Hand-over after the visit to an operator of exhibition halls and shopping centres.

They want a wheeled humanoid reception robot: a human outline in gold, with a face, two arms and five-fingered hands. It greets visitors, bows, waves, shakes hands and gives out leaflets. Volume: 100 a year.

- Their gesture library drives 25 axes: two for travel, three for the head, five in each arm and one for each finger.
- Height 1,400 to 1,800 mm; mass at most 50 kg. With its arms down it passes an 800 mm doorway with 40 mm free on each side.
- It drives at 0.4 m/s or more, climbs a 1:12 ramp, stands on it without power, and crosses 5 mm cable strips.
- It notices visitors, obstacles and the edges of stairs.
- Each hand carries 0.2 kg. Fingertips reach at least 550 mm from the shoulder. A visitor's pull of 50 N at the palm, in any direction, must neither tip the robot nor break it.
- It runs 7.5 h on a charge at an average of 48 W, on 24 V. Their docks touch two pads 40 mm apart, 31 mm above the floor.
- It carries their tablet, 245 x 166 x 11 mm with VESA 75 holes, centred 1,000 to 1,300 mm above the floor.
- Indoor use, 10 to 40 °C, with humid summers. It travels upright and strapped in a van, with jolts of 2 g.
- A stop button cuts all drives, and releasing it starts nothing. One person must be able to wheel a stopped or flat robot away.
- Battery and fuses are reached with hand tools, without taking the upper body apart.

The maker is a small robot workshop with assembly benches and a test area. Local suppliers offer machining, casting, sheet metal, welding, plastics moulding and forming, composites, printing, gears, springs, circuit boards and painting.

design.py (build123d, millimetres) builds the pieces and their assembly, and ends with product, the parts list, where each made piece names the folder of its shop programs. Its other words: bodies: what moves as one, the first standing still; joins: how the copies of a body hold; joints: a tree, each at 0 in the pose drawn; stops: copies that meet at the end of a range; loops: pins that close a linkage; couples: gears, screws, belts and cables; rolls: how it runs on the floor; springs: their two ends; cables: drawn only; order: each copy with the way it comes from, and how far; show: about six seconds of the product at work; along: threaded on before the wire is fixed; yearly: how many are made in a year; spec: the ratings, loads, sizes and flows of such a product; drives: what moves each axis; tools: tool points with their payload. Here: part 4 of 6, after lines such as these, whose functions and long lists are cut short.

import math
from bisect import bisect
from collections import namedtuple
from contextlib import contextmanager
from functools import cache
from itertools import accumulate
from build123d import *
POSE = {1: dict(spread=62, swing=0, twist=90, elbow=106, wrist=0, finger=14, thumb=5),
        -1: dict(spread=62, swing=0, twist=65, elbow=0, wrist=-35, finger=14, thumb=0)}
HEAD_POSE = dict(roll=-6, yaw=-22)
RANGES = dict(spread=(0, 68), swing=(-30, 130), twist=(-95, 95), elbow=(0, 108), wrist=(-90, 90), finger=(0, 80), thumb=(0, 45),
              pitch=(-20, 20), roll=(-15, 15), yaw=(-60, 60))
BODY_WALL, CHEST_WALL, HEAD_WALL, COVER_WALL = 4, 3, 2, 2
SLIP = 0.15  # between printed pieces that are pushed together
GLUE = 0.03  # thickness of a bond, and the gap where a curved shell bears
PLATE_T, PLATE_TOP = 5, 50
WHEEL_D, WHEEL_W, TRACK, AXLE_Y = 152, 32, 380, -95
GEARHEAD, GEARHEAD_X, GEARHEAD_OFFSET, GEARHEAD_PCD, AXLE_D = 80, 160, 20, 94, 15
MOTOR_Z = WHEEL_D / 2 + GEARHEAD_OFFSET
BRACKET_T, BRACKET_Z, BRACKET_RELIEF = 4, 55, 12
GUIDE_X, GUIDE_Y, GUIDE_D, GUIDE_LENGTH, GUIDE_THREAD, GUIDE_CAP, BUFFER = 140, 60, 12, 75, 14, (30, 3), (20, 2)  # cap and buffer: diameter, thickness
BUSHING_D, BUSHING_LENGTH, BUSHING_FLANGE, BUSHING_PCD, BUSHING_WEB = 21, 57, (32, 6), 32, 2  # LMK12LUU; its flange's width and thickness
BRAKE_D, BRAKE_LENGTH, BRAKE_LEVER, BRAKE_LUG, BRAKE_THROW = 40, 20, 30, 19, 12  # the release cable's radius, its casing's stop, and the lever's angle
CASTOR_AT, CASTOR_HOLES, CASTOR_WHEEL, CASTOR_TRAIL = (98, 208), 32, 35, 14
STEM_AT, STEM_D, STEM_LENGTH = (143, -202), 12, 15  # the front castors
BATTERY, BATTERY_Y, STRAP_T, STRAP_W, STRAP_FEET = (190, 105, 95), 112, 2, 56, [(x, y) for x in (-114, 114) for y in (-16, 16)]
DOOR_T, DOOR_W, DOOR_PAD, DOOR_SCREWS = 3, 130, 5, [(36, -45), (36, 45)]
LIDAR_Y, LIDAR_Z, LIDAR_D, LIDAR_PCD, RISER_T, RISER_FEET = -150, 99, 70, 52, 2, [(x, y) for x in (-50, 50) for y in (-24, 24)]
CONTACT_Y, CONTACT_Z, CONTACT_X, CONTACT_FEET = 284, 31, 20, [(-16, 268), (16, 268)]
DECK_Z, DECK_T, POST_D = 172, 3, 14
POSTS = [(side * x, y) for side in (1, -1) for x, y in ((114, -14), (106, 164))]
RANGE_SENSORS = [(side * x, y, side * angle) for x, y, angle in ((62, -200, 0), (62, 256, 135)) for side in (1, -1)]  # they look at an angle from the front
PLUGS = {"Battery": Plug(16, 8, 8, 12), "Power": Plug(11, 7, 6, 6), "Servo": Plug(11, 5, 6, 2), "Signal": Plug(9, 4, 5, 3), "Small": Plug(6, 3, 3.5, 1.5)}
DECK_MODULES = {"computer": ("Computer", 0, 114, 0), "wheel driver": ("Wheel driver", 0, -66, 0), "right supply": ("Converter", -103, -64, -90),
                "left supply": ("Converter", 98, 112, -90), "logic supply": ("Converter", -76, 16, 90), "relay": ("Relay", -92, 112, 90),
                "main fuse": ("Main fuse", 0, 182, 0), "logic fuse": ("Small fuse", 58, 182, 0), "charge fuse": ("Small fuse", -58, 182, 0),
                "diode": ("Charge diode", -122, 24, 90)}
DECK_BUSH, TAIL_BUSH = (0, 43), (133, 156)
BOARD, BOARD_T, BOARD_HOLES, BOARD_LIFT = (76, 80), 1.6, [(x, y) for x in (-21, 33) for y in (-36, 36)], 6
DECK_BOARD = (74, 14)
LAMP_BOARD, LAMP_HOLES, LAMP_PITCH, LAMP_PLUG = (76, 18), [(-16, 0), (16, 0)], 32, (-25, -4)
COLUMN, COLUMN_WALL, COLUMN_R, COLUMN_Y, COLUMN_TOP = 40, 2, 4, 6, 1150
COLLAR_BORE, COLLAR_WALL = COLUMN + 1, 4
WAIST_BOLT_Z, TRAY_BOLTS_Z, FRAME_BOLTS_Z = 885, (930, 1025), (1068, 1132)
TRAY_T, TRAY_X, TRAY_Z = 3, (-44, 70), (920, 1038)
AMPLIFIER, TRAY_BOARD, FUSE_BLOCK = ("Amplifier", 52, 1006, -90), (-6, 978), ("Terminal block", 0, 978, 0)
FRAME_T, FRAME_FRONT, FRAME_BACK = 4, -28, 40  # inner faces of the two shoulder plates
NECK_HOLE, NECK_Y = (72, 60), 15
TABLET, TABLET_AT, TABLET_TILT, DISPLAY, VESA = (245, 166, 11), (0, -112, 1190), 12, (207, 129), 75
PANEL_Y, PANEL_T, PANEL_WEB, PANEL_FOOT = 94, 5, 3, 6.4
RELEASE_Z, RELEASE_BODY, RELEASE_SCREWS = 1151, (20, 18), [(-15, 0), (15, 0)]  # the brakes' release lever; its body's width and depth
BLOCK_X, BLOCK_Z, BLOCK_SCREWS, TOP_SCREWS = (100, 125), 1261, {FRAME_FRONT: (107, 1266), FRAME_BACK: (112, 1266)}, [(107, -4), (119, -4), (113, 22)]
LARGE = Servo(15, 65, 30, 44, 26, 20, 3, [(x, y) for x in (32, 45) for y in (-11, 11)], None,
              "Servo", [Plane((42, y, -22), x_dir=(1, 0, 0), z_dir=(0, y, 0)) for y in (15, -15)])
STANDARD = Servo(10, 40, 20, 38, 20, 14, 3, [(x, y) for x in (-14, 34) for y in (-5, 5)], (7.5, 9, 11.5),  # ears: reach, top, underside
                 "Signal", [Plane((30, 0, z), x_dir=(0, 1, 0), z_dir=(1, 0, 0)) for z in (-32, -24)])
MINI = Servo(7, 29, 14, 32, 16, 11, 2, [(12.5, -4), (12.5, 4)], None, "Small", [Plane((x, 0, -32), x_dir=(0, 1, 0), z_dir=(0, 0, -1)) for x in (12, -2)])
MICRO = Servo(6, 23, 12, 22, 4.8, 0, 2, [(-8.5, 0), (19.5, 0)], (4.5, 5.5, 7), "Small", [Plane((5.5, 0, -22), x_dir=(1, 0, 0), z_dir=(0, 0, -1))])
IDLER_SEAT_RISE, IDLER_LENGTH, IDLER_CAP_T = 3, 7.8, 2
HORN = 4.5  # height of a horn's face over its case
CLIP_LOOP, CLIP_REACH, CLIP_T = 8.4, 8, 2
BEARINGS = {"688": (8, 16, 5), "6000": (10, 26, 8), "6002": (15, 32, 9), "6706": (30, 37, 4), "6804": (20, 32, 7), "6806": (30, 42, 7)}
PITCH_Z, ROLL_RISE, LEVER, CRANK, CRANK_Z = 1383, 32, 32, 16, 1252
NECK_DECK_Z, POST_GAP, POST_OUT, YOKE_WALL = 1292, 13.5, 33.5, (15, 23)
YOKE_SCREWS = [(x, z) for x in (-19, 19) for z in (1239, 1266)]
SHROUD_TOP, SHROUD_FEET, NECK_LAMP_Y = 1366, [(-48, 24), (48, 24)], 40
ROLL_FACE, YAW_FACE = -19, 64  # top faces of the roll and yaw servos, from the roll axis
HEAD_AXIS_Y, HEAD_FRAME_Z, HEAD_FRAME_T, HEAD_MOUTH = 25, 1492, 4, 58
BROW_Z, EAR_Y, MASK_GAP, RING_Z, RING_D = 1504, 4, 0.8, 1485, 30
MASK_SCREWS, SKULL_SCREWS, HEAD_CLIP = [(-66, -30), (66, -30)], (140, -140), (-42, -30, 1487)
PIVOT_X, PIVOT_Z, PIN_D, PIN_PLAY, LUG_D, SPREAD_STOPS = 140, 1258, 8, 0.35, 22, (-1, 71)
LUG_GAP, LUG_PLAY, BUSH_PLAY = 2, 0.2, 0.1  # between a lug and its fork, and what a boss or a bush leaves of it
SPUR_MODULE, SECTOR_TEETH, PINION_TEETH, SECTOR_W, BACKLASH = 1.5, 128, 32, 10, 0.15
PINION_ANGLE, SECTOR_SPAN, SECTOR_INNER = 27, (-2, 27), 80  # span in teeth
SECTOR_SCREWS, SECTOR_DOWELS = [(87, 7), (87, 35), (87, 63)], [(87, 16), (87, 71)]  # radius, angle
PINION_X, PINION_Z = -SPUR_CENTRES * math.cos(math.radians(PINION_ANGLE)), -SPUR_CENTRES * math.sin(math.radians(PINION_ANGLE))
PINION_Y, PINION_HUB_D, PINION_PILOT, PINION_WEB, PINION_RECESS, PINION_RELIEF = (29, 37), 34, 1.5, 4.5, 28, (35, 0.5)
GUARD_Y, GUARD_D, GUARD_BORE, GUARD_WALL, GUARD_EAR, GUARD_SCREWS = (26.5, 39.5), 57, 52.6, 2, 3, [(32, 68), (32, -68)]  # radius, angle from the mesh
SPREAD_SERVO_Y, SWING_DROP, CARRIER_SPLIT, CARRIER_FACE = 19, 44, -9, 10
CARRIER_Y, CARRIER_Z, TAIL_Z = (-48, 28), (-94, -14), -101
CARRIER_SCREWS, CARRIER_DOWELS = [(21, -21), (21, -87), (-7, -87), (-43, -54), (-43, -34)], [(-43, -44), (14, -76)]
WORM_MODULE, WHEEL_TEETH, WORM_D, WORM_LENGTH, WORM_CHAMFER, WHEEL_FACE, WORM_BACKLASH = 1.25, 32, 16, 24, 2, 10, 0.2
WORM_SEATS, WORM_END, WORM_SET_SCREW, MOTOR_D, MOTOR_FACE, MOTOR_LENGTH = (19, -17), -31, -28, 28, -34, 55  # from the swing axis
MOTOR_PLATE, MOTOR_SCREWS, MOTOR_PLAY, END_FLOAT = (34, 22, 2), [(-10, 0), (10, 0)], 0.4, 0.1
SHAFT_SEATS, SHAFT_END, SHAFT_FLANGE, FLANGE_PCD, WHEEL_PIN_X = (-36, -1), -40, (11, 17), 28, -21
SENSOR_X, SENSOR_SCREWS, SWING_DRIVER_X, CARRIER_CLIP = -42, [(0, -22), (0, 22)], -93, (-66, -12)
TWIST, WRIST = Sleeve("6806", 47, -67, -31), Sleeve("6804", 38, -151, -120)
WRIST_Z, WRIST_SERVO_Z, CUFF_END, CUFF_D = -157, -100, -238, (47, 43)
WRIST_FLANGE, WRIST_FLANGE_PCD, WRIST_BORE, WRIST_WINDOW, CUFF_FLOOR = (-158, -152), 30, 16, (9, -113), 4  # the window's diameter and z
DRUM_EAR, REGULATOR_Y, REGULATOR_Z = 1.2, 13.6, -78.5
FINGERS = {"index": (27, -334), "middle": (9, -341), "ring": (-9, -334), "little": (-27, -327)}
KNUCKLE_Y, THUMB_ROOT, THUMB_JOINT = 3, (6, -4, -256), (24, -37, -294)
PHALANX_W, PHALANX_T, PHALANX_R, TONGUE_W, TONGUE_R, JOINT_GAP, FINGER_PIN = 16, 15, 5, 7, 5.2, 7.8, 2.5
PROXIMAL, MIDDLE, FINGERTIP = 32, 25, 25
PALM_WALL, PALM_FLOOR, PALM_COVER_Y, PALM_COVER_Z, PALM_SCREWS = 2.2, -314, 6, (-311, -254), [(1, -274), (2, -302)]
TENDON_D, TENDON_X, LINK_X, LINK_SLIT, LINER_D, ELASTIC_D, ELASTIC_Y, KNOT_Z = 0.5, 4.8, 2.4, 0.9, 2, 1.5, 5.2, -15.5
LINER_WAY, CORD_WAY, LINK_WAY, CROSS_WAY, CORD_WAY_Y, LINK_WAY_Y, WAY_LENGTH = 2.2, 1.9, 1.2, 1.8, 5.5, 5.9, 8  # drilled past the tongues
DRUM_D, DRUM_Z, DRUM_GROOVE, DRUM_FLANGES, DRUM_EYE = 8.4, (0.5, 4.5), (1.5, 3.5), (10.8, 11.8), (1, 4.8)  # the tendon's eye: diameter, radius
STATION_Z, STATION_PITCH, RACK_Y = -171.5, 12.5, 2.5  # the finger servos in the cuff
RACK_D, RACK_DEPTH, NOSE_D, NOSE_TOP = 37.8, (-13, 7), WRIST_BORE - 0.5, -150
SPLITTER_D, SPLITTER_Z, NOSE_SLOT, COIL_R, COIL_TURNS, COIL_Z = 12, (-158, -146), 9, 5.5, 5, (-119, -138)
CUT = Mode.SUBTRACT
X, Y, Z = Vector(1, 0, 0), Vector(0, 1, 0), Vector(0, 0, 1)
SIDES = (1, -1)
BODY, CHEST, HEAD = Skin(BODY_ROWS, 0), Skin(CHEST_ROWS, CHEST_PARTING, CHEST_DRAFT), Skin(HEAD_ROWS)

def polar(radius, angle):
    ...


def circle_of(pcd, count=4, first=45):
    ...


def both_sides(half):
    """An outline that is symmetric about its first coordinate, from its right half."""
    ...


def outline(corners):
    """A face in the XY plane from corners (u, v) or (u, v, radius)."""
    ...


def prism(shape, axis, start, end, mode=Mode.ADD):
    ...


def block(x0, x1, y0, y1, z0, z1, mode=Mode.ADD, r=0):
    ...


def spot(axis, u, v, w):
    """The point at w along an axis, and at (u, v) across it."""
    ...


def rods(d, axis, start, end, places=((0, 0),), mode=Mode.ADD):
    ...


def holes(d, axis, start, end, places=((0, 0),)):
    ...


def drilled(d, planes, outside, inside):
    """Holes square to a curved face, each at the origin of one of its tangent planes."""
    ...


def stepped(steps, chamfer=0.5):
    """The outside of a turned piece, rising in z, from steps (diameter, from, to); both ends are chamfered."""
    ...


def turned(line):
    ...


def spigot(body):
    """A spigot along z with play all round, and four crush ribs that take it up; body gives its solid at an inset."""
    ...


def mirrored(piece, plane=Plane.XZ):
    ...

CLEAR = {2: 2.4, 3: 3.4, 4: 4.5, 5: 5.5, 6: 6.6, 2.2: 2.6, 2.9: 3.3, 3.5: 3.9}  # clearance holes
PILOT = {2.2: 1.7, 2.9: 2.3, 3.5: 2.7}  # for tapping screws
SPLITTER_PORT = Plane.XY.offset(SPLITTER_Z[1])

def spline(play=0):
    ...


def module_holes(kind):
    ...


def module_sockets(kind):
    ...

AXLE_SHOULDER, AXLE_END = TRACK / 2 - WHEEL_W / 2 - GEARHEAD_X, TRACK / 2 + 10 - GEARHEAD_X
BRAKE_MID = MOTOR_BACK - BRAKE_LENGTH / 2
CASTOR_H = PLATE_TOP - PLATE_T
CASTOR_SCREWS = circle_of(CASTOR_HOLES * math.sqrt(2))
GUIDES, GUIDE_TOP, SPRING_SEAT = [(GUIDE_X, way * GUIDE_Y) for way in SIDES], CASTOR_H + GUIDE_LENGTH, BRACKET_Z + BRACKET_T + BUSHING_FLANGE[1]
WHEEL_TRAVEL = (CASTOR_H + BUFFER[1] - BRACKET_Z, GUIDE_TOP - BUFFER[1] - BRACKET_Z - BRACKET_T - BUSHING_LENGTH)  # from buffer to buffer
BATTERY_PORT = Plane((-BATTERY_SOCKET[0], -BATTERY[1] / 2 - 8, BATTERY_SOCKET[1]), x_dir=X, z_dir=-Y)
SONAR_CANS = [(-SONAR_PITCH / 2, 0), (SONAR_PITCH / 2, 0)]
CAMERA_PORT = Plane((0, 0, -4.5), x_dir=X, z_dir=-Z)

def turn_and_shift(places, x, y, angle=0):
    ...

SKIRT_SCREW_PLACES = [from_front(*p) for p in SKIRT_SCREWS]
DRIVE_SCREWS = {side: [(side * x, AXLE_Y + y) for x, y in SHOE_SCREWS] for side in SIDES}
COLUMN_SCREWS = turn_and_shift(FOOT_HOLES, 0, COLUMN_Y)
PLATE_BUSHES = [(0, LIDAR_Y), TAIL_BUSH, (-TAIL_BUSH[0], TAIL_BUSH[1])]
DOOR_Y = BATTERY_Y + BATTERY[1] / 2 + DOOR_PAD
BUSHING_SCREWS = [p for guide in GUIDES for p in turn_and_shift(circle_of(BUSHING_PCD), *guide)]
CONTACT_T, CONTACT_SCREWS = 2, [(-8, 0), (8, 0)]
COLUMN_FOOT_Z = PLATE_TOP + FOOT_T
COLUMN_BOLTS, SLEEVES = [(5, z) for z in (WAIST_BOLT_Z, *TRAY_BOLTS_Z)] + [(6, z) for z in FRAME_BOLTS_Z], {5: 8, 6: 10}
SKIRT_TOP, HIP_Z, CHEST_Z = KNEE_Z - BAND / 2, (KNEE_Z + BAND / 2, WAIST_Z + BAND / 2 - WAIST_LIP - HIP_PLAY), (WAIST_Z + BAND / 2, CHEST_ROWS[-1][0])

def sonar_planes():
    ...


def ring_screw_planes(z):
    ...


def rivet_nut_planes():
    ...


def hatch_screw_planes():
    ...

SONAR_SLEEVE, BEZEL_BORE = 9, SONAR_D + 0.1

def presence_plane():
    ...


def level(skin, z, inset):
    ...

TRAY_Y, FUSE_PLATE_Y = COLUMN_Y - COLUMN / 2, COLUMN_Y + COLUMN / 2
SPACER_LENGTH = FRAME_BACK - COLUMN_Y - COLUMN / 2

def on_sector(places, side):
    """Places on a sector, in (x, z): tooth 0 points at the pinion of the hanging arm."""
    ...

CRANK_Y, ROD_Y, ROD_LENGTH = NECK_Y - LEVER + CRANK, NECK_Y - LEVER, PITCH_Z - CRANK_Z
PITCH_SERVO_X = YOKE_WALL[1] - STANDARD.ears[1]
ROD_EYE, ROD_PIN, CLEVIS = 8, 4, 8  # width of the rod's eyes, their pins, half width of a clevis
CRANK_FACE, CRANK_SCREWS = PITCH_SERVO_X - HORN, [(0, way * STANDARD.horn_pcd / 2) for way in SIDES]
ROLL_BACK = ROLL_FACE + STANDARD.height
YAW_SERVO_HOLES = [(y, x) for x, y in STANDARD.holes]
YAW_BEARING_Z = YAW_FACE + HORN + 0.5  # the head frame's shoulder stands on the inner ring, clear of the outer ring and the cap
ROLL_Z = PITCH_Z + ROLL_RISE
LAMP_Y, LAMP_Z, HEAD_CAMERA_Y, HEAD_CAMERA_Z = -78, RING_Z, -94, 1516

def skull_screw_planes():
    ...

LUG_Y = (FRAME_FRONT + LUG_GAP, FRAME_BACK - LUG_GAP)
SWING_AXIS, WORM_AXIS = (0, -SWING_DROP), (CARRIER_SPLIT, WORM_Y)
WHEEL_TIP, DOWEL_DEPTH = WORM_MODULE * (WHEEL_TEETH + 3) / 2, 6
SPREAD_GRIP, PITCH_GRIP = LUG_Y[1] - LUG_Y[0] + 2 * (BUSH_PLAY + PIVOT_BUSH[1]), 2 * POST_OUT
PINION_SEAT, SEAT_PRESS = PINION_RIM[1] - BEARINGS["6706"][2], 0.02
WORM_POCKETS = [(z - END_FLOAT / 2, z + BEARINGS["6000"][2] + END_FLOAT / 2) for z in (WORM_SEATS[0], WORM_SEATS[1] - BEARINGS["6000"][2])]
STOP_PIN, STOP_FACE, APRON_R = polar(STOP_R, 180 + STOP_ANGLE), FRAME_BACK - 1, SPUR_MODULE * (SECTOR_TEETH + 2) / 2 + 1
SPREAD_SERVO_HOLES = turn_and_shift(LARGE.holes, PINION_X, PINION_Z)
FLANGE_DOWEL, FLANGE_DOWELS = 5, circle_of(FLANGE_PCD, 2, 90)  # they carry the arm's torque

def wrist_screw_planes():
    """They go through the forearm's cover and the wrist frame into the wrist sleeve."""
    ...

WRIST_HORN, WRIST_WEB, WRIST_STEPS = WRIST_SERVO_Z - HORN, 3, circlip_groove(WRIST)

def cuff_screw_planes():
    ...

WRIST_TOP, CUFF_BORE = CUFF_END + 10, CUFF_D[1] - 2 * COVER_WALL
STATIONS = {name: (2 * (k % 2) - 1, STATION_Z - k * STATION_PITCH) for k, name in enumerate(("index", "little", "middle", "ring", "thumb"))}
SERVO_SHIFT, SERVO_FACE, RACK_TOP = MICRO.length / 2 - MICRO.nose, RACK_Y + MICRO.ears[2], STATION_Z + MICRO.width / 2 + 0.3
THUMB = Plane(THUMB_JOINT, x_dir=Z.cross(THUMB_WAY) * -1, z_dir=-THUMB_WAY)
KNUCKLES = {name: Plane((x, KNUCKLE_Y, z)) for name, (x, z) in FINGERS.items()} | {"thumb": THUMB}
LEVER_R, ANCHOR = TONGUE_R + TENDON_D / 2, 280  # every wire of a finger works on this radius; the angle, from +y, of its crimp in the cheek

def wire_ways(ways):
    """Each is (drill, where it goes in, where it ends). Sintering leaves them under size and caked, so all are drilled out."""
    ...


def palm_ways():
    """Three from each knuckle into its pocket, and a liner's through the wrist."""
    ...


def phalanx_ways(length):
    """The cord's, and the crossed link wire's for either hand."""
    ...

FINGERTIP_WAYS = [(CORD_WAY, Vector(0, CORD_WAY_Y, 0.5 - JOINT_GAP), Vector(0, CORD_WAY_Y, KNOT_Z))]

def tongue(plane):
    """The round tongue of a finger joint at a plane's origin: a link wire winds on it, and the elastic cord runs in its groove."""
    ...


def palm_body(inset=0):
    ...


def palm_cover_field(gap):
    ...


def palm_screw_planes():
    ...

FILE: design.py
def servo_rack():
    """Two deep posts and a bridge, whose nose bears in the wrist hub's bore: the tendons pull on a frame that is held at both ends"""
    half, ears, (back, front), bridge = MICRO.length / 2 + 0.3, MICRO.length / 2 + MICRO.ears[0] + 0.5, RACK_DEPTH, WRIST_FLANGE[0] - CUFF_FLOOR - 0.3
    with BuildPart(mode=Mode.PRIVATE) as rack:
        turned(stepped([(RACK_D, WRIST_TOP - 2, bridge)], 0.8))
        block(-RACK_D, RACK_D, back, front, WRIST_TOP - 2, bridge, Mode.INTERSECT)
        prism(both_sides([(half, back), (half, RACK_Y), (ears, RACK_Y), (ears, front)]), Z, WRIST_TOP - 2, RACK_TOP, CUT)
        block(-RACK_D, RACK_D, back, -front, RACK_TOP, bridge, CUT)  # clears the cuff's screws
        turned(stepped([(NOSE_D, bridge - 1, NOSE_TOP)], 0.8))
        holes(SPLITTER_D, Z, SPLITTER_Z[0], NOSE_TOP)
        block(-NOSE_SLOT / 2, NOSE_SLOT / 2, back, 0, RACK_TOP, NOSE_TOP, CUT)  # for the splitter's leads
        holes(PILOT[2.2], Y, RACK_Y - 6, RACK_Y, [(x - SERVO_SHIFT, z) for x, _ in MICRO.holes for _, z in STATIONS.values()])
    add(rack.part)


KNUCKLE_POCKET = [(-2.5, -7.2, 1), (6.4, -7.2, 1), (6.4, -2), (3.8, 7.2, 1), (-2.5, 7.2, 1)]


def knuckle_pockets():
    """They lead from the hollow down to the knuckles and the thumb, and leave a short wall for the wires' ways; crimps and knots lie on their floors."""
    floor, section = JOINT_GAP + WAY_LENGTH, outline(KNUCKLE_POCKET)
    for x, z in FINGERS.values():
        if z + floor < PALM_FLOOR:
            prism(Pos(x, KNUCKLE_Y) * section, Z, z + floor, PALM_FLOOR + 1, CUT)
    add(Solid.make_loft([THUMB * Pos(0, y, z) * section.outer_wire() for y, z in ((0, floor), (0, floor + 2), (-7, 46))], ruled=True), mode=CUT)


@cache
def make_palm_left():
    """Hollow and open at the back, with the thumb's ball, the wrist's collar, and the rack for five servos that reaches into the cuff."""
    r = CUFF_BORE / 2
    ball = [THUMB * Pos(0, y, z) * Wire([Edge.make_ellipse(a, b, Plane.XY)]) for z, y, a, b in
            ((JOINT_GAP, 0, 10, 9.5), (18, -3, 11.5, 12.5), (32, -6, 13, 16), (50, -3, 8, 9))]
    with BuildPart() as palm:
        add(palm_body())
        add(Solid.make_loft(ball))
        turned([(15, CUFF_END - 7), (r + 1, CUFF_END - 2.5), (r + 1, CUFF_END)])
        spigot(lambda inset: Solid.make_cylinder(r - inset, WRIST_TOP - CUFF_END, Plane.XY.offset(CUFF_END)))
        add(palm_body(PALM_WALL), mode=CUT)
        add(palm_cover_field(0), mode=CUT)
        knuckle_pockets()
        for plane in palm_screw_planes():
            add(Solid.make_cylinder(3, 40, plane.offset(-40 - PALM_WALL - GLUE)) & palm_body(PALM_WALL / 2))
        drilled(PILOT[2.2], palm_screw_planes(), 0, 10)
        servo_rack()
        for x, z in FINGERS.values():
            block(x - 9 - 3 * (x < -20), x + 9 + 3 * (x > 20), -30, 30, -350, z + JOINT_GAP, CUT)
        for plane in KNUCKLES.values():
            tongue(plane)
        wire_ways(palm_ways())
        drilled(PILOT[2.2], cuff_screw_planes(), 0, 11)
    return palm.part


@cache
def make_palm_right():
    return mirrored(make_palm_left())


@cache
def make_palm_cover_left():
    """The back of the hand. With it off, the liners, the crimps and the cords' knots lie open."""
    with BuildPart() as cover:
        add(palm_body())
        add(palm_body(PALM_WALL), mode=CUT)
        add(palm_cover_field(SLIP), mode=Mode.INTERSECT)
        drilled(CLEAR[2.2], palm_screw_planes(), 1, 4)
    return cover.part


@cache
def make_palm_cover_right():
    return mirrored(make_palm_cover_left())


def phalanx_root(end):
    """The forked root of a phalanx at the origin, and its body down to z = end. The square back of the fork stops the joint when it is straight.

    Each cheek has a pulley on its inner side and a seat for a crimp, so that the phalanx suits both hands."""
    w, t, slot, cheek = PHALANX_W / 2, PHALANX_T / 2, TONGUE_W / 2 + 0.3, TENDON_X + 0.5
    rods(PHALANX_T - 0.4, X, -w - 1, w + 1)
    block(-w - 1, w + 1, -t - 1, t + 1, end, 0)
    block(-w - 1, w + 1, -0.5, t + 1, 0, t)
    block(-w, w, -t, t, end, t, Mode.INTERSECT, r=PHALANX_R)
    block(-cheek, cheek, -t, t, -JOINT_GAP, t, CUT)
    for way in SIDES:
        rods(2 * TONGUE_R, X, way * slot, way * cheek)
        rods(2 * TONGUE_R + 1, X, way * slot, way * (slot + 0.5))
        holes(1.2, X, way * cheek, way * w, [polar(LEVER_R, ANCHOR)])
        holes(2.2, X, way * (w - 1.5), way * w, [polar(LEVER_R, ANCHOR)])
    holes(FINGER_PIN, X, -w, w)


def phalanx(length):
    with BuildPart() as link:
        phalanx_root(JOINT_GAP - length)
        tongue(Plane.XY.offset(-length))
        wire_ways(phalanx_ways(length))
        if length == PROXIMAL:  # the last joint's link wire is laid into a slit, with its crimp in the seat at the slit's end
            end = JOINT_GAP - length
            for x in (LINK_X, -LINK_X):
                block(x - LINK_SLIT / 2, x + LINK_SLIT / 2, TONGUE_R, PHALANX_T / 2, end, end + 4, CUT)
                holes(2.2, Y, LEVER_R - 1.2, PHALANX_T / 2, [(x, end + 4)])
    return link.part


@cache
def make_proximal_phalanx():
    return phalanx(PROXIMAL)


@cache
def make_middle_phalanx():
    return phalanx(MIDDLE)


@cache
def make_fingertip():
    """The elastic cord ends in a knot in its back."""
    with BuildPart() as tip:
        phalanx_root(-FINGERTIP)
        fillet(tip.faces().sort_by(Axis.Z)[0].edges(), PHALANX_R - 0.1)
        wire_ways(FINGERTIP_WAYS)
        holes(3.4, Y, ELASTIC_Y - 2.5, PHALANX_T / 2, [(0, KNOT_Z)])
    return tip.part


DRUM_LINE = stepped([(DRUM_FLANGES[0], DRUM_Z[0], DRUM_GROOVE[0]), (DRUM_D, *DRUM_GROOVE), (DRUM_FLANGES[1], DRUM_GROOVE[1], DRUM_Z[1])], 0.1)
DRUM_SPLINE = spline(0.02)


@cache
def make_finger_drum():
    """Broached for the 20T servo spline: 9 MPa on the flanks at stall. z = 0 is the servo's top face.

    The tendon comes through the eye in the upper flange, on which its crimp lies; the servo turns on to take up any slack"""
    with BuildPart() as drum:
        turned(DRUM_LINE)
        prism(DRUM_SPLINE, Z, *DRUM_Z, CUT)
        holes(DRUM_EYE[0], Z, DRUM_GROOVE[1], DRUM_Z[1], [(DRUM_EYE[1], 0)])
    return drum.part


# ================================================================ links, joints and the order of assembly
# Screws in metal threads get medium threadlocker; it is listed as glue only on the turning shafts

PLACES, BODIES, ORDER = {}, {}, [[]]
JOINS, JOINTS, STOPS, SPRINGS, COUPLES, LOOPS, DRIVES, TOOLS, CABLES, WHEELS = [], [], [], [], [], [], [], [], [], []
SIDE_NAMES = {1: "left", -1: "right"}
SCREW_KINDS = {"Cap screw": "ISO4762", "Button screw": "ISO7380", "Tapping screw": "TAPPING", "Set screw": "ISO4026"}
SCREWS = {}


def rounded_off(vector):
    return [round(v, 4) + 0.0 for v in vector]


@contextmanager
def group(name):
    """What is put together on the bench, and then goes in as one."""
    ORDER.append([])
    yield
    steps = ORDER.pop()
    ORDER[-1].append({"group": name, "steps": steps})


class Link:
    """On the right side (-1) the frame's y is mirrored."""

    def __init__(self, name, frame=Location(), side=1):
        self.name, self.frame, self.side = name, frame, side
        BODIES.setdefault(name, [])

    def sided(self, v):
        v = Vector(v)
        return Vector(v.X, self.side * v.Y, v.Z)

    def point(self, p):
        return (self.frame * Pos(self.sided(p))).position

    def way(self, v):
        return self.point(v) - self.frame.position

    def at(self, origin=(0, 0, 0), z=Z, x=None):
        """The same body, with its frame at an origin or on a plane."""
        if isinstance(origin, Plane):
            origin, z, x = origin.origin, origin.z_dir, origin.x_dir
        x = Vector(x or (Y if abs(Vector(z).normalized().X) > 0.9 else X))
        x -= Vector(z).normalized() * x.dot(Vector(z).normalized())
        return Link(self.name, self.frame * Plane(self.sided(origin), x_dir=self.sided(x), z_dir=self.sided(z)).location, self.side)

    def hinge(self, name, origin, axis, limits=None, angle=0, **more):
        """The next link, turned by angle about an axis of this one; its frame lies at the origin."""
        axis = self.sided(axis) * self.side
        JOINTS.append({"name": name, "type": "hinge", "on": self.name, "moves": name, "at": rounded_off(self.point(origin)),
                       "axis": rounded_off(self.way(self.sided(axis))), **({"range": [limit - angle for limit in limits]} if limits else {}), **more})
        return Link(name, self.frame * Pos(self.sided(origin)) * Location((0, 0, 0), tuple(axis), angle), self.side)

    def slide(self, name, origin, axis, limits):
        """The next link, which slides along an axis of this one and shares its frame."""
        JOINTS.append({"name": name, "type": "slide", "on": self.name, "moves": name, "at": rounded_off(self.point(origin)),
                       "axis": rounded_off(self.way(axis)), "range": list(limits)})
        return Link(name, self.frame, self.side)

    def copy(self, piece):
        PLACES.setdefault(piece, []).append(self.frame)
        BODIES[self.name].append(f"{piece}-{len(PLACES[piece])}")
        return BODIES[self.name][-1]

    def bring(self, copies, way=Z, travel=40, **more):
        way_in = more or {"from": rounded_off(self.way(way).normalized()), "travel": travel}
        ORDER[-1].append({"put": copies, **(way_in if ORDER[-1] else {})})

    def put(self, piece, way=Z, travel=40, **more):
        name = self.copy(piece)
        self.bring([name], way, travel, **more)
        return name

    def screws(self, kind, d, length, places, axis=Z, level=0, way=1):
        """Screws whose heads bear at a level along an axis, on the side that way points to; or on tangent planes."""
        piece = f"{kind} {'' if kind == 'Tapping screw' else 'M'}{d}x{length}"
        SCREWS[piece] = (SCREW_KINDS[kind], d, length)
        if isinstance(places[0], Plane):
            return [self.at(plane).put(piece, Z, length + 8) for plane in places]
        names = [self.at(spot(axis, *p, level), axis * way).copy(piece) for p in places]
        self.bring(names, axis * way, length + 8)
        return names

    def dowels(self, holder, d, length, places, axis, start, way=1):
        """Dowels that are pressed into a piece as far as a level along an axis, from the side that way points to."""
        names = [self.at(spot(axis, *p, start), axis * way).copy(f"Dowel {d}x{length}") for p in places]
        self.bring(names, axis * way, length + 4)
        join("press", holder, *names)

    def on(self, other):
        """This frame, for a piece that moves with another body."""
        return Link(other.name, self.frame, self.side)

    def unit(self, parts, way=Z, travel=40):
        """The parts of a bought unit, each (piece, link), put in together."""
        names = [link.copy(piece) for piece, link in parts]
        self.bring(names, way, travel)
        return names

    def bearing(self, code, housing, shaft, way=Z, travel=20):
        return self.unit([(f"Bearing {code} outer ring", self.on(housing)), (f"Bearing {code} inner ring", self.on(shaft))], way, travel)

    def servo(self, size, horn, way=Z, travel=60):
        return self.unit([(f"{size} servo", self), (f"{size} servo output", horn)], way, travel)

    def servo_plugs(self, parts, servo, leads=2):
        self.plugs(parts[0], [(plane, servo.plug) for plane in servo.sockets[:leads]])

    def module(self, kind, screw=("Cap screw", 3, 5)):
        name = self.put(kind)
        self.screws(*screw, module_holes(kind), Z, 2)
        return name

    def plugs(self, unit, sockets):
        """The plugs of a unit's leads go into its sockets, each (plane, kind) in the unit's own frame."""
        for plane, kind in sockets:
            join("press", unit, Link(self.name, self.frame * plane.location).put(f"{kind} plug", Z, PLUGS[kind].depth + 1))

    def clip(self):
        self.put("Cable clip", Z, 15)
        self.screws("Tapping screw", 2.9, 9.5, [(0, 0)], Z, CLIP_T)

    def board(self):
        self.bring([self.at((x, y, 0)).copy("Board spacer") for x, y in BOARD_HOLES], Z, 20)
        self.at((0, 0, BOARD_LIFT)).put("Controller board")
        self.screws("Button screw", 3, 12, BOARD_HOLES, Z, BOARD_LIFT + BOARD_T)


def join(kind, *copies):
    JOINS.extend([copies[0], other, kind] for other in copies[1:])


def drive(link, by, rated, peak, speed, brake=False):
    DRIVES.append({"joint": link.name, "by": by, "rated": rated, "peak": peak, "speed": speed, "brake": brake})


FRAME = Link("frame")
RELEASE_MOUNT = FRAME.at((0, PANEL_Y, RELEASE_Z), Y)


def build_wheel_drive(side):
    """Motor, wheel and bracket slide on two posts, and springs press them to the floor; the body stands on the four castors."""
    name = SIDE_NAMES[side]
    half = Link("frame", Pos(0, AXLE_Y, 0) * Rot(0, 0, 90 - 90 * side), side)
    sprung = half.slide(f"{name} suspension", (*GUIDES[0], SPRING_SEAT), Z, WHEEL_TRAVEL)
    wheel = sprung.hinge(f"{name} wheel", (GEARHEAD_X, 0, WHEEL_D / 2), X)
    lever = sprung.hinge(f"{name} brake lever", (GEARHEAD_X + BRAKE_MID, 0, MOTOR_Z), -X, (0, BRAKE_THROW))
    face, axle = sprung.at((GEARHEAD_X, 0, WHEEL_D / 2), X, Z), wheel.at((0, 0, 0), X, Z)
    on_guides = lambda link, piece, z: [link.at((*guide, z)).put(piece, Z, GUIDE_LENGTH + 20) for guide in GUIDES]
    with group(f"{name} gearmotor"):
        bracket = sprung.at((0, 0, BRACKET_Z)).put("Motor bracket")
        bushings = on_guides(sprung, "Linear bushing", BRACKET_Z + BRACKET_T)
        sprung.screws("Cap screw", 4, 6, BUSHING_SCREWS, Z, BRACKET_Z + BRACKET_T + BUSHING_WEB)
        motor = face.unit([("Wheel motor", face), ("Wheel motor shaft", axle), ("Wheel brake lever", lever.at((0, 0, 0), X, Z))], -Z, 60)
        drive(wheel, motor[:2], 7, 14, 360, brake=True)  # 0.19 N m x 50 x 0.75; the brake holds 0.06 N m x 50
        sprung.screws("Button screw", 6, 12, turn_and_shift(circle_of(GEARHEAD_PCD), 0, MOTOR_Z), X, GEARHEAD_X + BRACKET_T)
        WHEELS.append([wheel.name, axle.at((0, 0, AXLE_SHOULDER)).put("Drive wheel")])
        axle.at((0, 0, AXLE_END)).put("Wheel washer")
        join("glue", motor[1], *axle.screws("Button screw", 6, 12, [(0, 0)], Z, AXLE_END + 2))
    with group(f"{name} drive"):
        shoe = half.at((0, 0, CASTOR_H - PLATE_T)).put("Drive shoe")
        on_guides(half, "Guide post", CASTOR_H)
        half.screws("Button screw", 6, 16, GUIDES, Z, CASTOR_H - PLATE_T, -1)  # tightened once the bushings have lined the posts up
        lower = on_guides(half, "Buffer", CASTOR_H)
        join("glue", shoe, *lower)  # self-adhesive
        half.bring([f"@{name} gearmotor"], Z, GUIDE_LENGTH + 20)
        springs = on_guides(half, "Wheel spring", SPRING_SEAT)
        upper = on_guides(half, "Buffer", GUIDE_TOP - BUFFER[1])
        for cap, buffer in zip(on_guides(half, "Guide cap", GUIDE_TOP), upper):
            join("glue", cap, buffer)
        half.screws("Button screw", 6, 16, GUIDES, Z, GUIDE_TOP + GUIDE_CAP[1])
    half.bring([f"@{name} drive"], -Z, 130)
    FRAME.screws("Button screw", 5, 10, DRIVE_SCREWS[side], Z, CASTOR_H - PLATE_T, -1)
    for guide, spring in zip(GUIDES, springs):
        SPRINGS.append({"copy": spring, "from": [half.name, rounded_off(half.point((*guide, GUIDE_TOP)))],
                        "to": [sprung.name, rounded_off(half.point((*guide, SPRING_SEAT)))]})
    for end, pair in zip(WHEEL_TRAVEL, ([bracket, lower[0]], [bushings[0], upper[0]])):
        STOPS.append({"joint": sprung.name, "at": end, "between": pair})
    return sprung, lever


def build_castors(side):
    """The four stand 410 apart along the robot; the front pair carries 55 N, and so climbs a 5 mm strip with less than half of the wheels' grip."""
    plate = FRAME.at((side * CASTOR_AT[0], CASTOR_AT[1], 0))
    fork = plate.hinge(f"{SIDE_NAMES[side]} castor swivel", (0, 0, 0), Z)
    wheel = fork.hinge(f"{SIDE_NAMES[side]} castor wheel", (0, CASTOR_TRAIL, CASTOR_WHEEL / 2), X)
    parts = plate.unit([("Castor plate", plate), ("Castor fork", fork), ("Castor wheel", wheel.at((0, 0, 0), X))], -Z)
    plate.screws("Button screw", 4, 6, CASTOR_SCREWS, Z, CASTOR_H - 2, -1)
    WHEELS.append([wheel.name, parts[-1]])
    stem = FRAME.at((side * STEM_AT[0], STEM_AT[1], 0))
    fork = stem.hinge(f"{SIDE_NAMES[side]} front castor swivel", (0, 0, 0), Z)
    wheel = fork.hinge(f"{SIDE_NAMES[side]} front castor wheel", (0, CASTOR_TRAIL, CASTOR_WHEEL / 2), X)
    parts = stem.unit([("Front castor stem", stem), ("Front castor fork", fork), ("Front castor wheel", wheel.at((0, 0, 0), X))], -Z)
    stem.at((0, 0, PLATE_TOP)).put("Front castor nut")
    WHEELS.append([wheel.name, parts[-1]])


def range_sensors():
    """Each hangs under the plate, and looks out along its y."""
    return [FRAME.at((x, y, CASTOR_H), -Z, polar(1, angle)) for x, y, angle in RANGE_SENSORS]


def build_chassis():
    join("press", FRAME.at((0, 0, CASTOR_H)).put("Chassis plate"), *(FRAME.at((*p, PLATE_TOP)).put("Cable bush") for p in PLATE_BUSHES))
    with group("column"):
        join("weld", FRAME.at((0, COLUMN_Y, PLATE_TOP)).put("Column foot"), FRAME.at((0, COLUMN_Y, 0)).put("Column"))  # MIG fillet all round
    FRAME.bring(["@column"])
    FRAME.screws("Cap screw", 6, 20, COLUMN_SCREWS, Z, COLUMN_FOOT_Z)
    FRAME.bring([FRAME.at((x, y, CASTOR_H), -Z).copy("Lock nut M6") for x, y in COLUMN_SCREWS], -Z, 15)
    for side in SIDES:
        build_castors(side)
    for sensor in range_sensors():
        sensor.module("Range sensor", ("Cap screw", 3, 6))
    FRAME.put("Contact block", -Z)
    FRAME.screws("Button screw", 4, 10, CONTACT_FEET, Z, CASTOR_H - 6, -1)
    for side in SIDES:
        contact = FRAME.at((side * CONTACT_X, CONTACT_Y, CONTACT_Z), Y)
        contact.put("Charging contact")
        contact.screws("Tapping screw", 2.9, 9.5, CONTACT_SCREWS, Z, CONTACT_T)
    riser = FRAME.at((0, LIDAR_Y, PLATE_TOP))
    with group("lidar"):
        riser.put("Lidar riser")
        FRAME.at((0, LIDAR_Y, LIDAR_Z)).put("Lidar")
        riser.screws("Button screw", 3, 6, circle_of(LIDAR_PCD), Z, LIDAR_Z - PLATE_TOP - RISER_T, -1)
    riser.bring(["@lidar"])
    riser.screws("Button screw", 4, 8, RISER_FEET, Z, RISER_T)
    bay = FRAME.at((0, BATTERY_Y, PLATE_TOP))
    bay.put("Battery strap", Z, 110)
    bay.screws("Button screw", 4, 8, STRAP_FEET, Z, STRAP_T)
    FRAME.bring([FRAME.at((x, y, PLATE_TOP)).copy("Deck post") for x, y in POSTS], Z, 130)
    FRAME.screws("Button screw", 6, 16, POSTS, Z, CASTOR_H, -1)
    deck = FRAME.at((0, 0, DECK_Z + DECK_T))
    join("press", FRAME.at((0, 0, DECK_Z)).put("Deck", Z, COLUMN_TOP), deck.at((*DECK_BUSH, 0)).put("Cable bush"))
    deck.screws("Button screw", 6, 16, POSTS)
    mounts = {role: deck.at((x, y, 0), Z, polar(1, angle)) for role, (_, x, y, angle) in DECK_MODULES.items()}
    units = {role: mount.module(DECK_MODULES[role][0]) for role, mount in mounts.items()}
    deck.at((*DECK_BOARD, 0)).board()
    drives = [build_wheel_drive(side) for side in SIDES]
    for role, mount in mounts.items():
        sockets = list(module_sockets(DECK_MODULES[role][0]).values())
        mount.plugs(units[role], sockets[:2] if role in ("left supply", "right supply") else sockets)
    return drives


def close_tail():
    """Last of all the battery slides in from behind and is plugged in, with the robot on its wheels."""
    bay = FRAME.at((0, BATTERY_Y, PLATE_TOP), Z, -X)
    battery = bay.put("Battery", -Y, 240)
    door = FRAME.at((0, DOOR_Y, PLATE_TOP), Z, Y)
    with group("battery door"):
        join("glue", door.put("Battery door"), door.put("Battery pad", -X))  # self-adhesive
    door.bring(["@battery door"], X, 130)
    door.screws("Button screw", 5, 8, DOOR_SCREWS, Z, DOOR_T)
    bay.plugs(battery, [(BATTERY_PORT, "Battery")])
    FRAME.put("Hatch", Y, 230)
    FRAME.screws("Button screw", 4, 12, hatch_screw_planes())


def build_shells():
    with group("skirt"):
        skirt = FRAME.put("Skirt")
        for x, y in SKIRT_SCREW_PLACES:
            join("glue", skirt, FRAME.at((x, y, PLATE_TOP + BODY_WALL)).put("Nut plate", path=[[0, 0, 10], rounded_off((-x, -y, 0)), [0, 0, -40]]))
        join("glue", skirt, FRAME.put("Slot border", -Y, 110))
        for plane in sonar_planes():
            bezels = [FRAME.at(plane).at((*can, 0)).put("Sonar bezel") for can in SONAR_CANS]
            join("glue", skirt, *bezels)
            join("glue", FRAME.at(plane.offset(-SONAR_SLEEVE)).put("Sonar", -Z, 16), *bezels)  # hot-melt, which peels off
        join("crimp", skirt, *(FRAME.at(plane).put("Rivet nut", Z, 15) for plane in rivet_nut_planes()))
    FRAME.bring(["@skirt"], Z, COLUMN_TOP)
    FRAME.screws("Button screw", 5, 16, SKIRT_SCREW_PLACES, Z, CASTOR_H, -1)
    FRAME.put("Knee ring", Z, 750)
    FRAME.screws("Tapping screw", 3.5, 16, ring_screw_planes(SKIRT_TOP - 8))
    join("glue", FRAME.put("Hip shell", Z, 730), FRAME.at(presence_plane()).put("Presence sensor"))
    FRAME.screws("Tapping screw", 3.5, 16, ring_screw_planes(HIP_Z[0] + 8))
    FRAME.bring([FRAME.at((0, COLUMN_Y - COLUMN / 2 + COLUMN_WALL, z), Y).copy(f"Sleeve M{d}") for d, z in COLUMN_BOLTS], Y, 45)
    FRAME.put("Waist ring", Z, 310)
    through_bolts(5, 60, [WAIST_BOLT_Z], *(COLUMN_Y + way * (COLLAR_BORE / 2 + COLLAR_WALL) for way in (-1, 1)))


def through_bolts(d, length, levels, front, back):
    FRAME.screws("Cap screw", d, length, [(0, z) for z in levels], Y, front, -1)
    FRAME.bring([FRAME.at((0, back, z), Y).copy(f"Lock nut M{d}") for z in levels], Y, 15)


TRAY, FUSE_PLATE = FRAME.at((0, TRAY_Y - TRAY_T, 0), -Y), FRAME.at((0, FUSE_PLATE_Y + TRAY_T, 0), Y, -X)


def build_trays():
    for name, piece, face, (kind, x, z, angle) in (("tray", "Equipment tray", TRAY, AMPLIFIER), ("fuses", "Fuse plate", FUSE_PLATE, FUSE_BLOCK)):
        with group(name):
            face.at((0, 0, -TRAY_T)).put(piece)
            mount = face.at((x, z, 0), Z, polar(1, angle))
            mount.plugs(mount.module(kind), module_sockets(kind).values())
            if face is TRAY:
                face.at((*TRAY_BOARD, 0)).board()
        face.bring([f"@{name}"])
    through_bolts(5, 55, TRAY_BOLTS_Z, TRAY_Y - TRAY_T, FUSE_PLATE_Y + TRAY_T)


def pinned_lug(lug, moving, piece, half):
    """Two bearings in a lug that lies about z = 0 of its frame; the fork's bushes or bosses lie beside their inner rings."""
    for way in SIDES:
        outer, _ = lug.at((0, 0, way * (half - 5)), Z * way).bearing("688", moving, FRAME)
        join("press", piece, outer)


def pin_through(lug, piece, grip):
    lug.at((0, 0, grip / 2)).put(piece, Z, grip + 10)
    lug.at((0, 0, -grip / 2 - PIN_PLAY - 0.9), Z, -X).put("E-clip 7", -X, 14)


def cartridge(name, sleeve, fixed, turning):
    """A hub in its sleeve's two bearings, with the circlip over them; returns the hub."""
    shaft, _, width = BEARINGS[sleeve.bearing]
    tube = fixed.put(f"{name} sleeve")
    for z, way in ((sleeve.bottom, -Z), (sleeve.top - width, Z)):
        join("press", tube, fixed.at((0, 0, z)).bearing(sleeve.bearing, fixed, turning, way)[0])
    hub = turning.put(f"{name} hub", -Z, 60)
    turning.at((0, 0, sleeve.top)).put(f"Circlip {shaft}", Z, 20)
    return hub


def build_neck():
    """Returns the links of the neck and the head."""
    nod = FRAME.hinge("neck pitch", (0, NECK_Y, PITCH_Z), X, RANGES["pitch"])
    crank = FRAME.hinge("neck crank", (0, CRANK_Y, CRANK_Z), X)
    rod = crank.hinge("neck rod", (0, -CRANK, 0), X)
    LOOPS.append({"between": [rod.name, nod.name], "at": [0, ROD_Y, PITCH_Z], "axis": [1, 0, 0]})
    roll = nod.hinge("neck roll", (0, 0, ROLL_RISE), Y, RANGES["roll"], HEAD_POSE["roll"])
    turn = roll.hinge("head yaw", (0, 0, 0), Z, RANGES["yaw"], HEAD_POSE["yaw"])
    with group("neck"):
        FRAME.put("Neck yoke")
        mount = FRAME.at((PITCH_SERVO_X, CRANK_Y, CRANK_Z), -X, Y)
        servo = mount.servo("Standard", crank.at((PITCH_SERVO_X, 0, 0), -X, Y), -Z)
        drive(nod, servo, 2, 6, 45)
        mount.screws("Tapping screw", 2.9, 9.5, STANDARD.holes, Z, -STANDARD.ears[2], -1)
        mount.servo_plugs(servo, STANDARD, 1)
        arm = crank.put("Neck crank", -Z, 40)
        crank.screws("Button screw", 3, 8, CRANK_SCREWS, X, CRANK_FACE - 5, -1)
        rod.put("Neck rod", Z, 60)
        join("press", arm, crank.at((CLEVIS, -CRANK, 0), -X).put("Grooved pin 4x16", Z, 30))
        with group("gimbal"):
            block_copy = nod.put("Pitch block")
            pinned_lug(nod.at((0, 0, 0), X, Y), nod, block_copy, POST_GAP - LUG_GAP)
            mount = nod.at((0, ROLL_FACE, ROLL_RISE), -Y, X)
            servo = mount.servo("Standard", roll.at((0, ROLL_FACE, 0), -Y, X))
            drive(roll, servo, 1.1, 3.4, 45)
            mount.screws("Tapping screw", 2.9, 9.5, STANDARD.holes, Z, -STANDARD.ears[1])
            mount.servo_plugs(servo, STANDARD)
        FRAME.bring(["@gimbal"], Z, 50)
        pin_through(FRAME.at((0, NECK_Y, PITCH_Z), X, Y), "Pitch pin", PITCH_GRIP)
        join("press", block_copy, nod.at((CLEVIS, -LEVER, 0), -X).put("Grooved pin 4x16", Z, 30))
        lamp = FRAME.at((0, NECK_LAMP_Y, NECK_DECK_Z + 3))
        lamp.put("Lamp board", Y)
        lamp.screws("Tapping screw", 2.9, 9.5, LAMP_HOLES, Z, BOARD_T)
        FRAME.put("Neck shroud", Y, 80)
        FRAME.screws("Tapping screw", 2.9, 9.5, SHROUD_FEET, Z, NECK_DECK_Z + 2)
    return nod, roll, turn


def idler(back, moving, piece):
    """A stub on a servo's back, and a bearing in the fork's cheek."""
    back.put("Idler stub", Z, 20)
    outer, _ = back.at((0, 0, IDLER_SEAT_RISE)).bearing("688", moving, back)
    join("press", piece, outer)
    cap = back.at((0, 0, IDLER_SEAT_RISE + BEARINGS["688"][2]))
    cap.put("Idler cap", Z, 10)
    cap.screws("Button screw", 4, 16, [(0, 0)], Z, IDLER_CAP_T)

def build_head(nod, roll, turn):
    fork = roll.put("Roll fork", Z, 50)
    roll.screws("Button screw", 3, 8, circle_of(STANDARD.horn_pcd, 4, 0), Y, ROLL_FACE - HORN - 4, -1)
    idler(nod.at((0, ROLL_BACK, ROLL_RISE), Y), roll, fork)
    mount = roll.at((0, 0, YAW_FACE), Z, Y)
    servo = mount.servo("Standard", turn.at((0, 0, YAW_FACE)))
    drive(turn, servo, 1.1, 3.4, 60)
    mount.servo_plugs(servo, STANDARD, 1)
    cap = roll.put("Yaw cap")
    roll.screws("Tapping screw", 2.9, 16, YAW_SERVO_HOLES, Z, YAW_FACE - STANDARD.ears[1] + 4)
    outer, inner = roll.at((0, 0, YAW_BEARING_Z)).bearing("6804", roll, turn)
    join("press", cap, outer)
    head = turn.at((0, -HEAD_AXIS_Y, -ROLL_Z))
    with group("head frame"):
        frame = head.put("Head frame")
        head.at(HEAD_CLIP, -Z).clip()
    head.bring(["@head frame"])
    join("press", frame, inner)
    head.screws("Button screw", 3, 16, turn_and_shift(circle_of(STANDARD.horn_pcd, 4, 0), 0, HEAD_AXIS_Y), Z, HEAD_FRAME_Z + HEAD_FRAME_T)
    lamp = head.at((0, LAMP_Y, LAMP_Z), -Y)
    lamp.put("Lamp board")
    lamp.screws("Tapping screw", 2.9, 9.5, LAMP_HOLES, Z, BOARD_T)
    with group("mask"):
        mask = head.put("Face mask")
        brow = head.at((0, HEAD.point(RING_Z, 0).Y + 0.5, RING_Z), -Y)
        ring = brow.put("Light ring")
        join("glue", ring, brow.put("Light dome"))
        join("glue", mask, ring, *(head.put(f"Eye lens {name}", -Y) for name in SIDE_NAMES.values()))
    head.bring(["@mask"], -Y, 110)
    head.screws("Tapping screw", 2.9, 13, MASK_SCREWS, Z, HEAD_FRAME_Z + HEAD_FRAME_T)
    with group("skull"):
        mount = head.at((0, HEAD_CAMERA_Y + 3, HEAD_CAMERA_Z), -Y)
        skull, camera = head.put("Skull"), mount.put("Head camera", -Z, 20)
        join("glue", skull, camera)
        mount.plugs(camera, [(CAMERA_PORT, "Small")])
    head.bring(["@skull"], path=[rounded_off(head.way(move)) for move in ((0, 2, 0), (0, 0, 3), (0, 220, 0))])
    head.screws("Tapping screw", 2.9, 9.5, skull_screw_planes())
    return head


def pivot_bushes(plate, y, way):
    """They are pressed in to a gauge, and stand out of the plate toward the lug, whose end is at y."""
    join("press", plate, *(FRAME.at((side * PIVOT_X, y + way * BUSH_PLAY, PIVOT_Z), Y * way).put("Pivot bush", Z, 12) for side in SIDES))


def build_shoulder_frame():
    with group("shoulder frame"):
        plate = FRAME.at((0, FRAME_BACK + FRAME_T, 0), -Y).put("Back shoulder plate")
        pivot_bushes(plate, LUG_Y[1], 1)
        for side in SIDES:
            way = polar(1, 180 + PINION_ANGLE)
            with group(f"{SIDE_NAMES[side]} sector"):
                sector = FRAME.at((side * PIVOT_X, FRAME_BACK - SECTOR_W / 2, PIVOT_Z), Y * -side, (side * way[0], 0, way[1])).put("Sector")
                FRAME.dowels(sector, 4, 12, on_sector(SECTOR_DOWELS, side), Y, FRAME_BACK + FRAME_T - 12)
            FRAME.bring([f"@{SIDE_NAMES[side]} sector"], -Y)
            FRAME.screws("Button screw", 4, 12, on_sector(SECTOR_SCREWS, side), Y, FRAME_BACK + FRAME_T)
        links = build_neck()
        FRAME.bring(["@neck"], -Y)
        for name in SIDE_NAMES.values():
            FRAME.put(f"Shoulder block {name}", -Y)
        plate = FRAME.at((0, FRAME_FRONT, 0), -Y).put("Front shoulder plate")
        join("press", plate, FRAME.at((0, FRAME_FRONT - FRAME_T, TABLET_AT[2]), -Y).put("Cable bush"))
        pivot_bushes(plate, LUG_Y[0], -1)
        for face, way in ((FRAME_FRONT, -1), (FRAME_BACK, 1)):
            x, z = BLOCK_SCREWS[face]
            FRAME.screws("Tapping screw", 3.5, 13, [*YOKE_SCREWS, (x, z), (-x, z)], Y, face + way * FRAME_T, way)
    FRAME.bring(["@shoulder frame"], Z, 120)
    for z in FRAME_BOLTS_Z:
        FRAME.bring([FRAME.at((0, y, z), Y).copy("Frame spacer") for y in (FRAME_FRONT, FRAME_BACK - SPACER_LENGTH)], X, 60)
    through_bolts(6, 85, FRAME_BOLTS_Z, FRAME_FRONT - FRAME_T, FRAME_BACK + FRAME_T)
    return links


def build_finger(hand, name, side):
    """Phalanges on pins. The servo's drum winds the tendon in and bends the knuckle; a crossed link wire between equal pulleys bends each
    further joint as far as the one before it; the elastic cord on the back straightens them all."""
    kind = "thumb" if name == "thumb" else "finger"
    angle, title = POSE[side][kind], f"{SIDE_NAMES[side]} {name}"
    bones = [("Proximal phalanx", PROXIMAL), *([("Middle phalanx", MIDDLE)] if kind == "finger" else []), ("Fingertip", FINGERTIP)]
    links, parent, origin = [], hand.at(KNUCKLES[name]), (0, 0, 0)
    way, z = STATIONS[name]
    mount = hand.at((-way * SERVO_SHIFT, SERVO_FACE, z), Y, X * way)
    for k, (piece, length) in enumerate(bones):
        link = parent.hinge(title + ("", " second joint", " third joint")[k], origin, -X, RANGES[kind], angle)
        bone = link.at((0, 0, 0), Z, X * side).put(piece, -Z, 20)
        entry = -X if name in ("ring", "little") else X
        join("press", bone, link.at(entry * -PHALANX_W / 2, entry).put("Grooved pin 2.5x16", Z, 45))
        if links:
            COUPLES.append({"follows": link.name, "drive": links[-1].name, "ratio": 1, "cable": True})
        links.append(link)
        parent, origin = link, (0, 0, -length)
    drum = mount.hinge(f"{title} drum", (0, 0, 0), Z)
    servo = mount.servo("Micro", drum, Z, 30)
    drive(links[0], servo, 0.1, 0.3, 80)  # 0.1 and 0.3 N m x 1.22 x 0.85 for the liner; 22 and 67 N in the tendon
    mount.screws("Tapping screw", 2.2, 6.5, MICRO.holes, Z, -MICRO.ears[1])
    mount.servo_plugs(servo, MICRO)
    drum.put("Finger drum", Z, 10)
    drum.at((0, 0, DRUM_Z[1])).put("Drum screw", Z, 13)
    COUPLES.append({"follows": drum.name, "drive": title, "ratio": round(way * 2 * LEVER_R / (DRUM_D + TENDON_D), 2), "cable": True})
    finger_wires(hand, name, links, [length for _, length in bones], drum, angle)


def build_forearm(fore, side):
    name = SIDE_NAMES[side]
    hand = fore.hinge(f"{name} wrist", (0, 0, 0), Z, RANGES["wrist"], POSE[side]["wrist"])
    with group(f"{name} hand"):
        palm = hand.put(f"Palm {name}")
        for finger in ("thumb", "middle", "index", "ring", "little"):
            build_finger(hand, finger, side)
        splitter = hand.put("Wrist connector", Z, 15)
        join("glue", palm, splitter)  # hot-melt, which peels off
        hand.plugs(splitter, [(SPLITTER_PORT, "Signal")])  # in the open, before the cuff's mouth, with the coiled lead drawn out
        hand.put(f"Palm cover {name}", Y, 20)
        hand.screws("Tapping screw", 2.2, 6.5, palm_screw_planes())
        TOOLS.append({"on": palm, "at": rounded_off(hand.point((0, -30, -310))), "payload_kg": 0.2})
    with group(f"{name} wrist"):
        fore.put("Wrist frame")
        mount = fore.at((0, 0, WRIST_SERVO_Z), -Z)
        servo = mount.servo("Mini", hand.at((0, 0, WRIST_SERVO_Z), -Z), -Z)
        drive(hand, servo, 0.5, 1.5, 90)
        fore.screws("Cap screw", 2, 8, MINI.holes, Z, WRIST_SERVO_Z - 3, -1)
        fore.at((0, side * REGULATOR_Y, REGULATOR_Z), Y * side, Z).module("Hand regulator", ("Tapping screw", 2.2, 6.5))
        mount.servo_plugs(servo, MINI, 1)
        with group(f"{name} wrist bearings"):
            hub = cartridge("Wrist", WRIST, fore, hand)
            join("press", hub, hand.at((-WRIST_STEPS[0][0] / 2, 0, WRIST_WINDOW[1]), -X).put("Wrist bush", Z, 10))
        hand.bring([f"@{name} wrist bearings"], -Z, 60)
        hand.screws("Cap screw", 2, 6, circle_of(MINI.horn_pcd, 4, 0), Z, WRIST_HORN - WRIST_WEB, -1)
    with group(f"{name} forearm"):
        fore.put("Forearm cover")
        fore.bring([f"@{name} wrist"], Z, 130)
        fore.screws("Button screw", 3, 10, wrist_screw_planes())
        hand.put("Cuff", -Z)
        hand.screws("Button screw", 3, 8, circle_of(WRIST_FLANGE_PCD), Z, WRIST_FLANGE[0] - CUFF_FLOOR, -1)
        hand.bring([f"@{name} hand"], -Z, 105)
        hand.screws("Tapping screw", 2.2, 9.5, cuff_screw_planes())
    return hand


def build_carrier(carrier, swing, side):
    name = SIDE_NAMES[side]
    turn = SECTOR_TEETH / PINION_TEETH
    pinion = carrier.hinge(f"{name} spread pinion", (PINION_X, SPREAD_SERVO_Y, PINION_Z), -Y, angle=turn * POSE[side]["spread"])
    worm = carrier.hinge(f"{name} worm", (*WORM_AXIS, -SWING_DROP), Z)
    gear = pinion.at((0, 0, 0), Y, spot(Y, *polar(1, PINION_ANGLE + 180 / PINION_TEETH), 0))
    shaft, worm_frame = swing.at((0, 0, 0), X, -Y), worm.at((0, 0, 0), Z, X * side)
    body = carrier.put(f"Carrier {name}")
    join("press", body, carrier.at(spot(Y, *STOP_PIN, STOP_FACE), Y).put("Stop insert", Z, 15))  # set hot
    pinned_lug(carrier.at((0, sum(LUG_Y) / 2, 0), -Y), carrier, body, (LUG_Y[1] - LUG_Y[0]) / 2)
    sensor = carrier.at((SENSOR_X, 0, -SWING_DROP), -X, Y)
    sensor.put("Angle sensor", Z, 12)
    sensor.screws("Tapping screw", 2.9, 9.5, SENSOR_SCREWS, Z, 1.6)
    mount = carrier.at((PINION_X, SPREAD_SERVO_Y, PINION_Z), Y)
    servo = mount.servo("Large", gear, -Z)
    drive(carrier, servo, 7, 21, 40)  # 2 and 6 N m x 4 x 0.88; a servo gives a third of its stall torque for long
    with group(f"{name} pinion"):
        wheel = gear.at((0, 0, HORN)).put("Pinion")
        join("press", wheel, gear.at((0, 0, HORN + PINION_SEAT)).bearing("6706", pinion, carrier)[0])
    gear.bring([f"@{name} pinion"])
    gear.screws("Button screw", 3, 8, circle_of(LARGE.horn_pcd, 4, 0), Z, HORN + PINION_WEB)
    guard = carrier.at((PINION_X, GUARD_Y[0], PINION_Z), Y, spot(Y, *polar(1, PINION_ANGLE), 0))
    guard.put("Pinion guard", Z, 20)
    guard.screws("Tapping screw", 2.9, 9.5, [polar(*p) for p in GUARD_SCREWS], Z, GUARD_EAR)
    carrier.screws("Button screw", 3, 12, SPREAD_SERVO_HOLES, Y, GUARD_Y[0])  # last, so that the servo lines up with the guard
    COUPLES.append({"follows": pinion.name, "drive": carrier.name, "ratio": turn, "between": [wheel, f"Sector-{SIDES.index(side) + 1}"], "planet": True})
    mount.servo_plugs(servo, LARGE)
    mount = carrier.at((SWING_DRIVER_X, 0, TAIL_Z), -Z, Y * side)
    mount.plugs(mount.module("Swing driver", ("Tapping screw", 2.9, 9.5)), module_sockets("Swing driver").values())
    carrier.at((*CARRIER_CLIP, TAIL_Z), -Z, -Y).clip()
    carrier.dowels(body, 3, 2 * DOWEL_DEPTH, CARRIER_DOWELS, X, CARRIER_SPLIT - DOWEL_DEPTH)
    with group(f"{name} worm drive"):
        screw = worm_frame.put("Worm")
        for (z, _), way in zip(WORM_POCKETS, (Z, -Z)):
            join("press", screw, worm_frame.at((0, 0, z + END_FLOAT / 2)).bearing("6000", carrier, worm, way)[1])
        face = worm_frame.at((0, 0, MOTOR_FACE))
        with group(f"{name} swing motor"):
            mount = face.on(carrier).at((0, 0, 0), Z, Y)
            motor = face.unit([("Swing motor", mount), ("Swing motor cap", mount), ("Swing motor shaft", face)])
            mount.put("Motor plate")
            mount.screws("Button screw", 3, 6, MOTOR_SCREWS, Z, MOTOR_PLATE[2])
        face.bring([f"@{name} swing motor"], -Z, 20)
        drive(swing, [motor[0], motor[2]], 5, 15, 45)  # 0.022 N m x 19 x 0.8 x 32 x 0.47; the driver limits the peak
        join("glue", screw, *worm_frame.screws("Set screw", 3, 4, [(0, WORM_SET_SCREW)], X, 5.5))
        gearwheel = shaft.at((0, 0, CARRIER_SPLIT)).put("Worm wheel", -X, 20)  # being throated, it meshes from the side, and the pair goes in as one
    with group(f"{name} swing shaft"):
        axle = shaft.put("Swing shaft")
        shaft.dowels(axle, FLANGE_DOWEL, 16, FLANGE_DOWELS, Z, SHAFT_FLANGE[0])
        cover = carrier.put(f"Carrier cover {name}", -X, 60)
        join("press", cover, shaft.at((0, 0, SHAFT_SEATS[1])).bearing("6002", carrier, swing, -Z, 50)[0])
        carrier.bring([f"@{name} worm drive"], -X, 50)
        join("press", gearwheel, shaft.at((-10, 0, WHEEL_PIN_X), X).put("Grooved pin 4x20", Z, 25))
        inner_bearing = shaft.at((0, 0, SHAFT_SEATS[0])).bearing("6002", carrier, swing, -Z)
        shaft.at((0, 0, SHAFT_SEATS[0] - 1.3)).put("E-clip 12", -X, 20)
        join("glue", axle, shaft.at((0, 0, SHAFT_END)).put("Magnet", -Z, 10))  # magnetised across its diameter
    carrier.bring([f"@{name} swing shaft"], X, 40)
    carrier.screws("Tapping screw", 2.9, 16, CARRIER_SCREWS, X, CARRIER_SPLIT + 7)
    join("press", body, inner_bearing[0])
    COUPLES.append({"follows": worm.name, "drive": swing.name, "ratio": -side * WHEEL_TEETH, "between": [screw, gearwheel]})
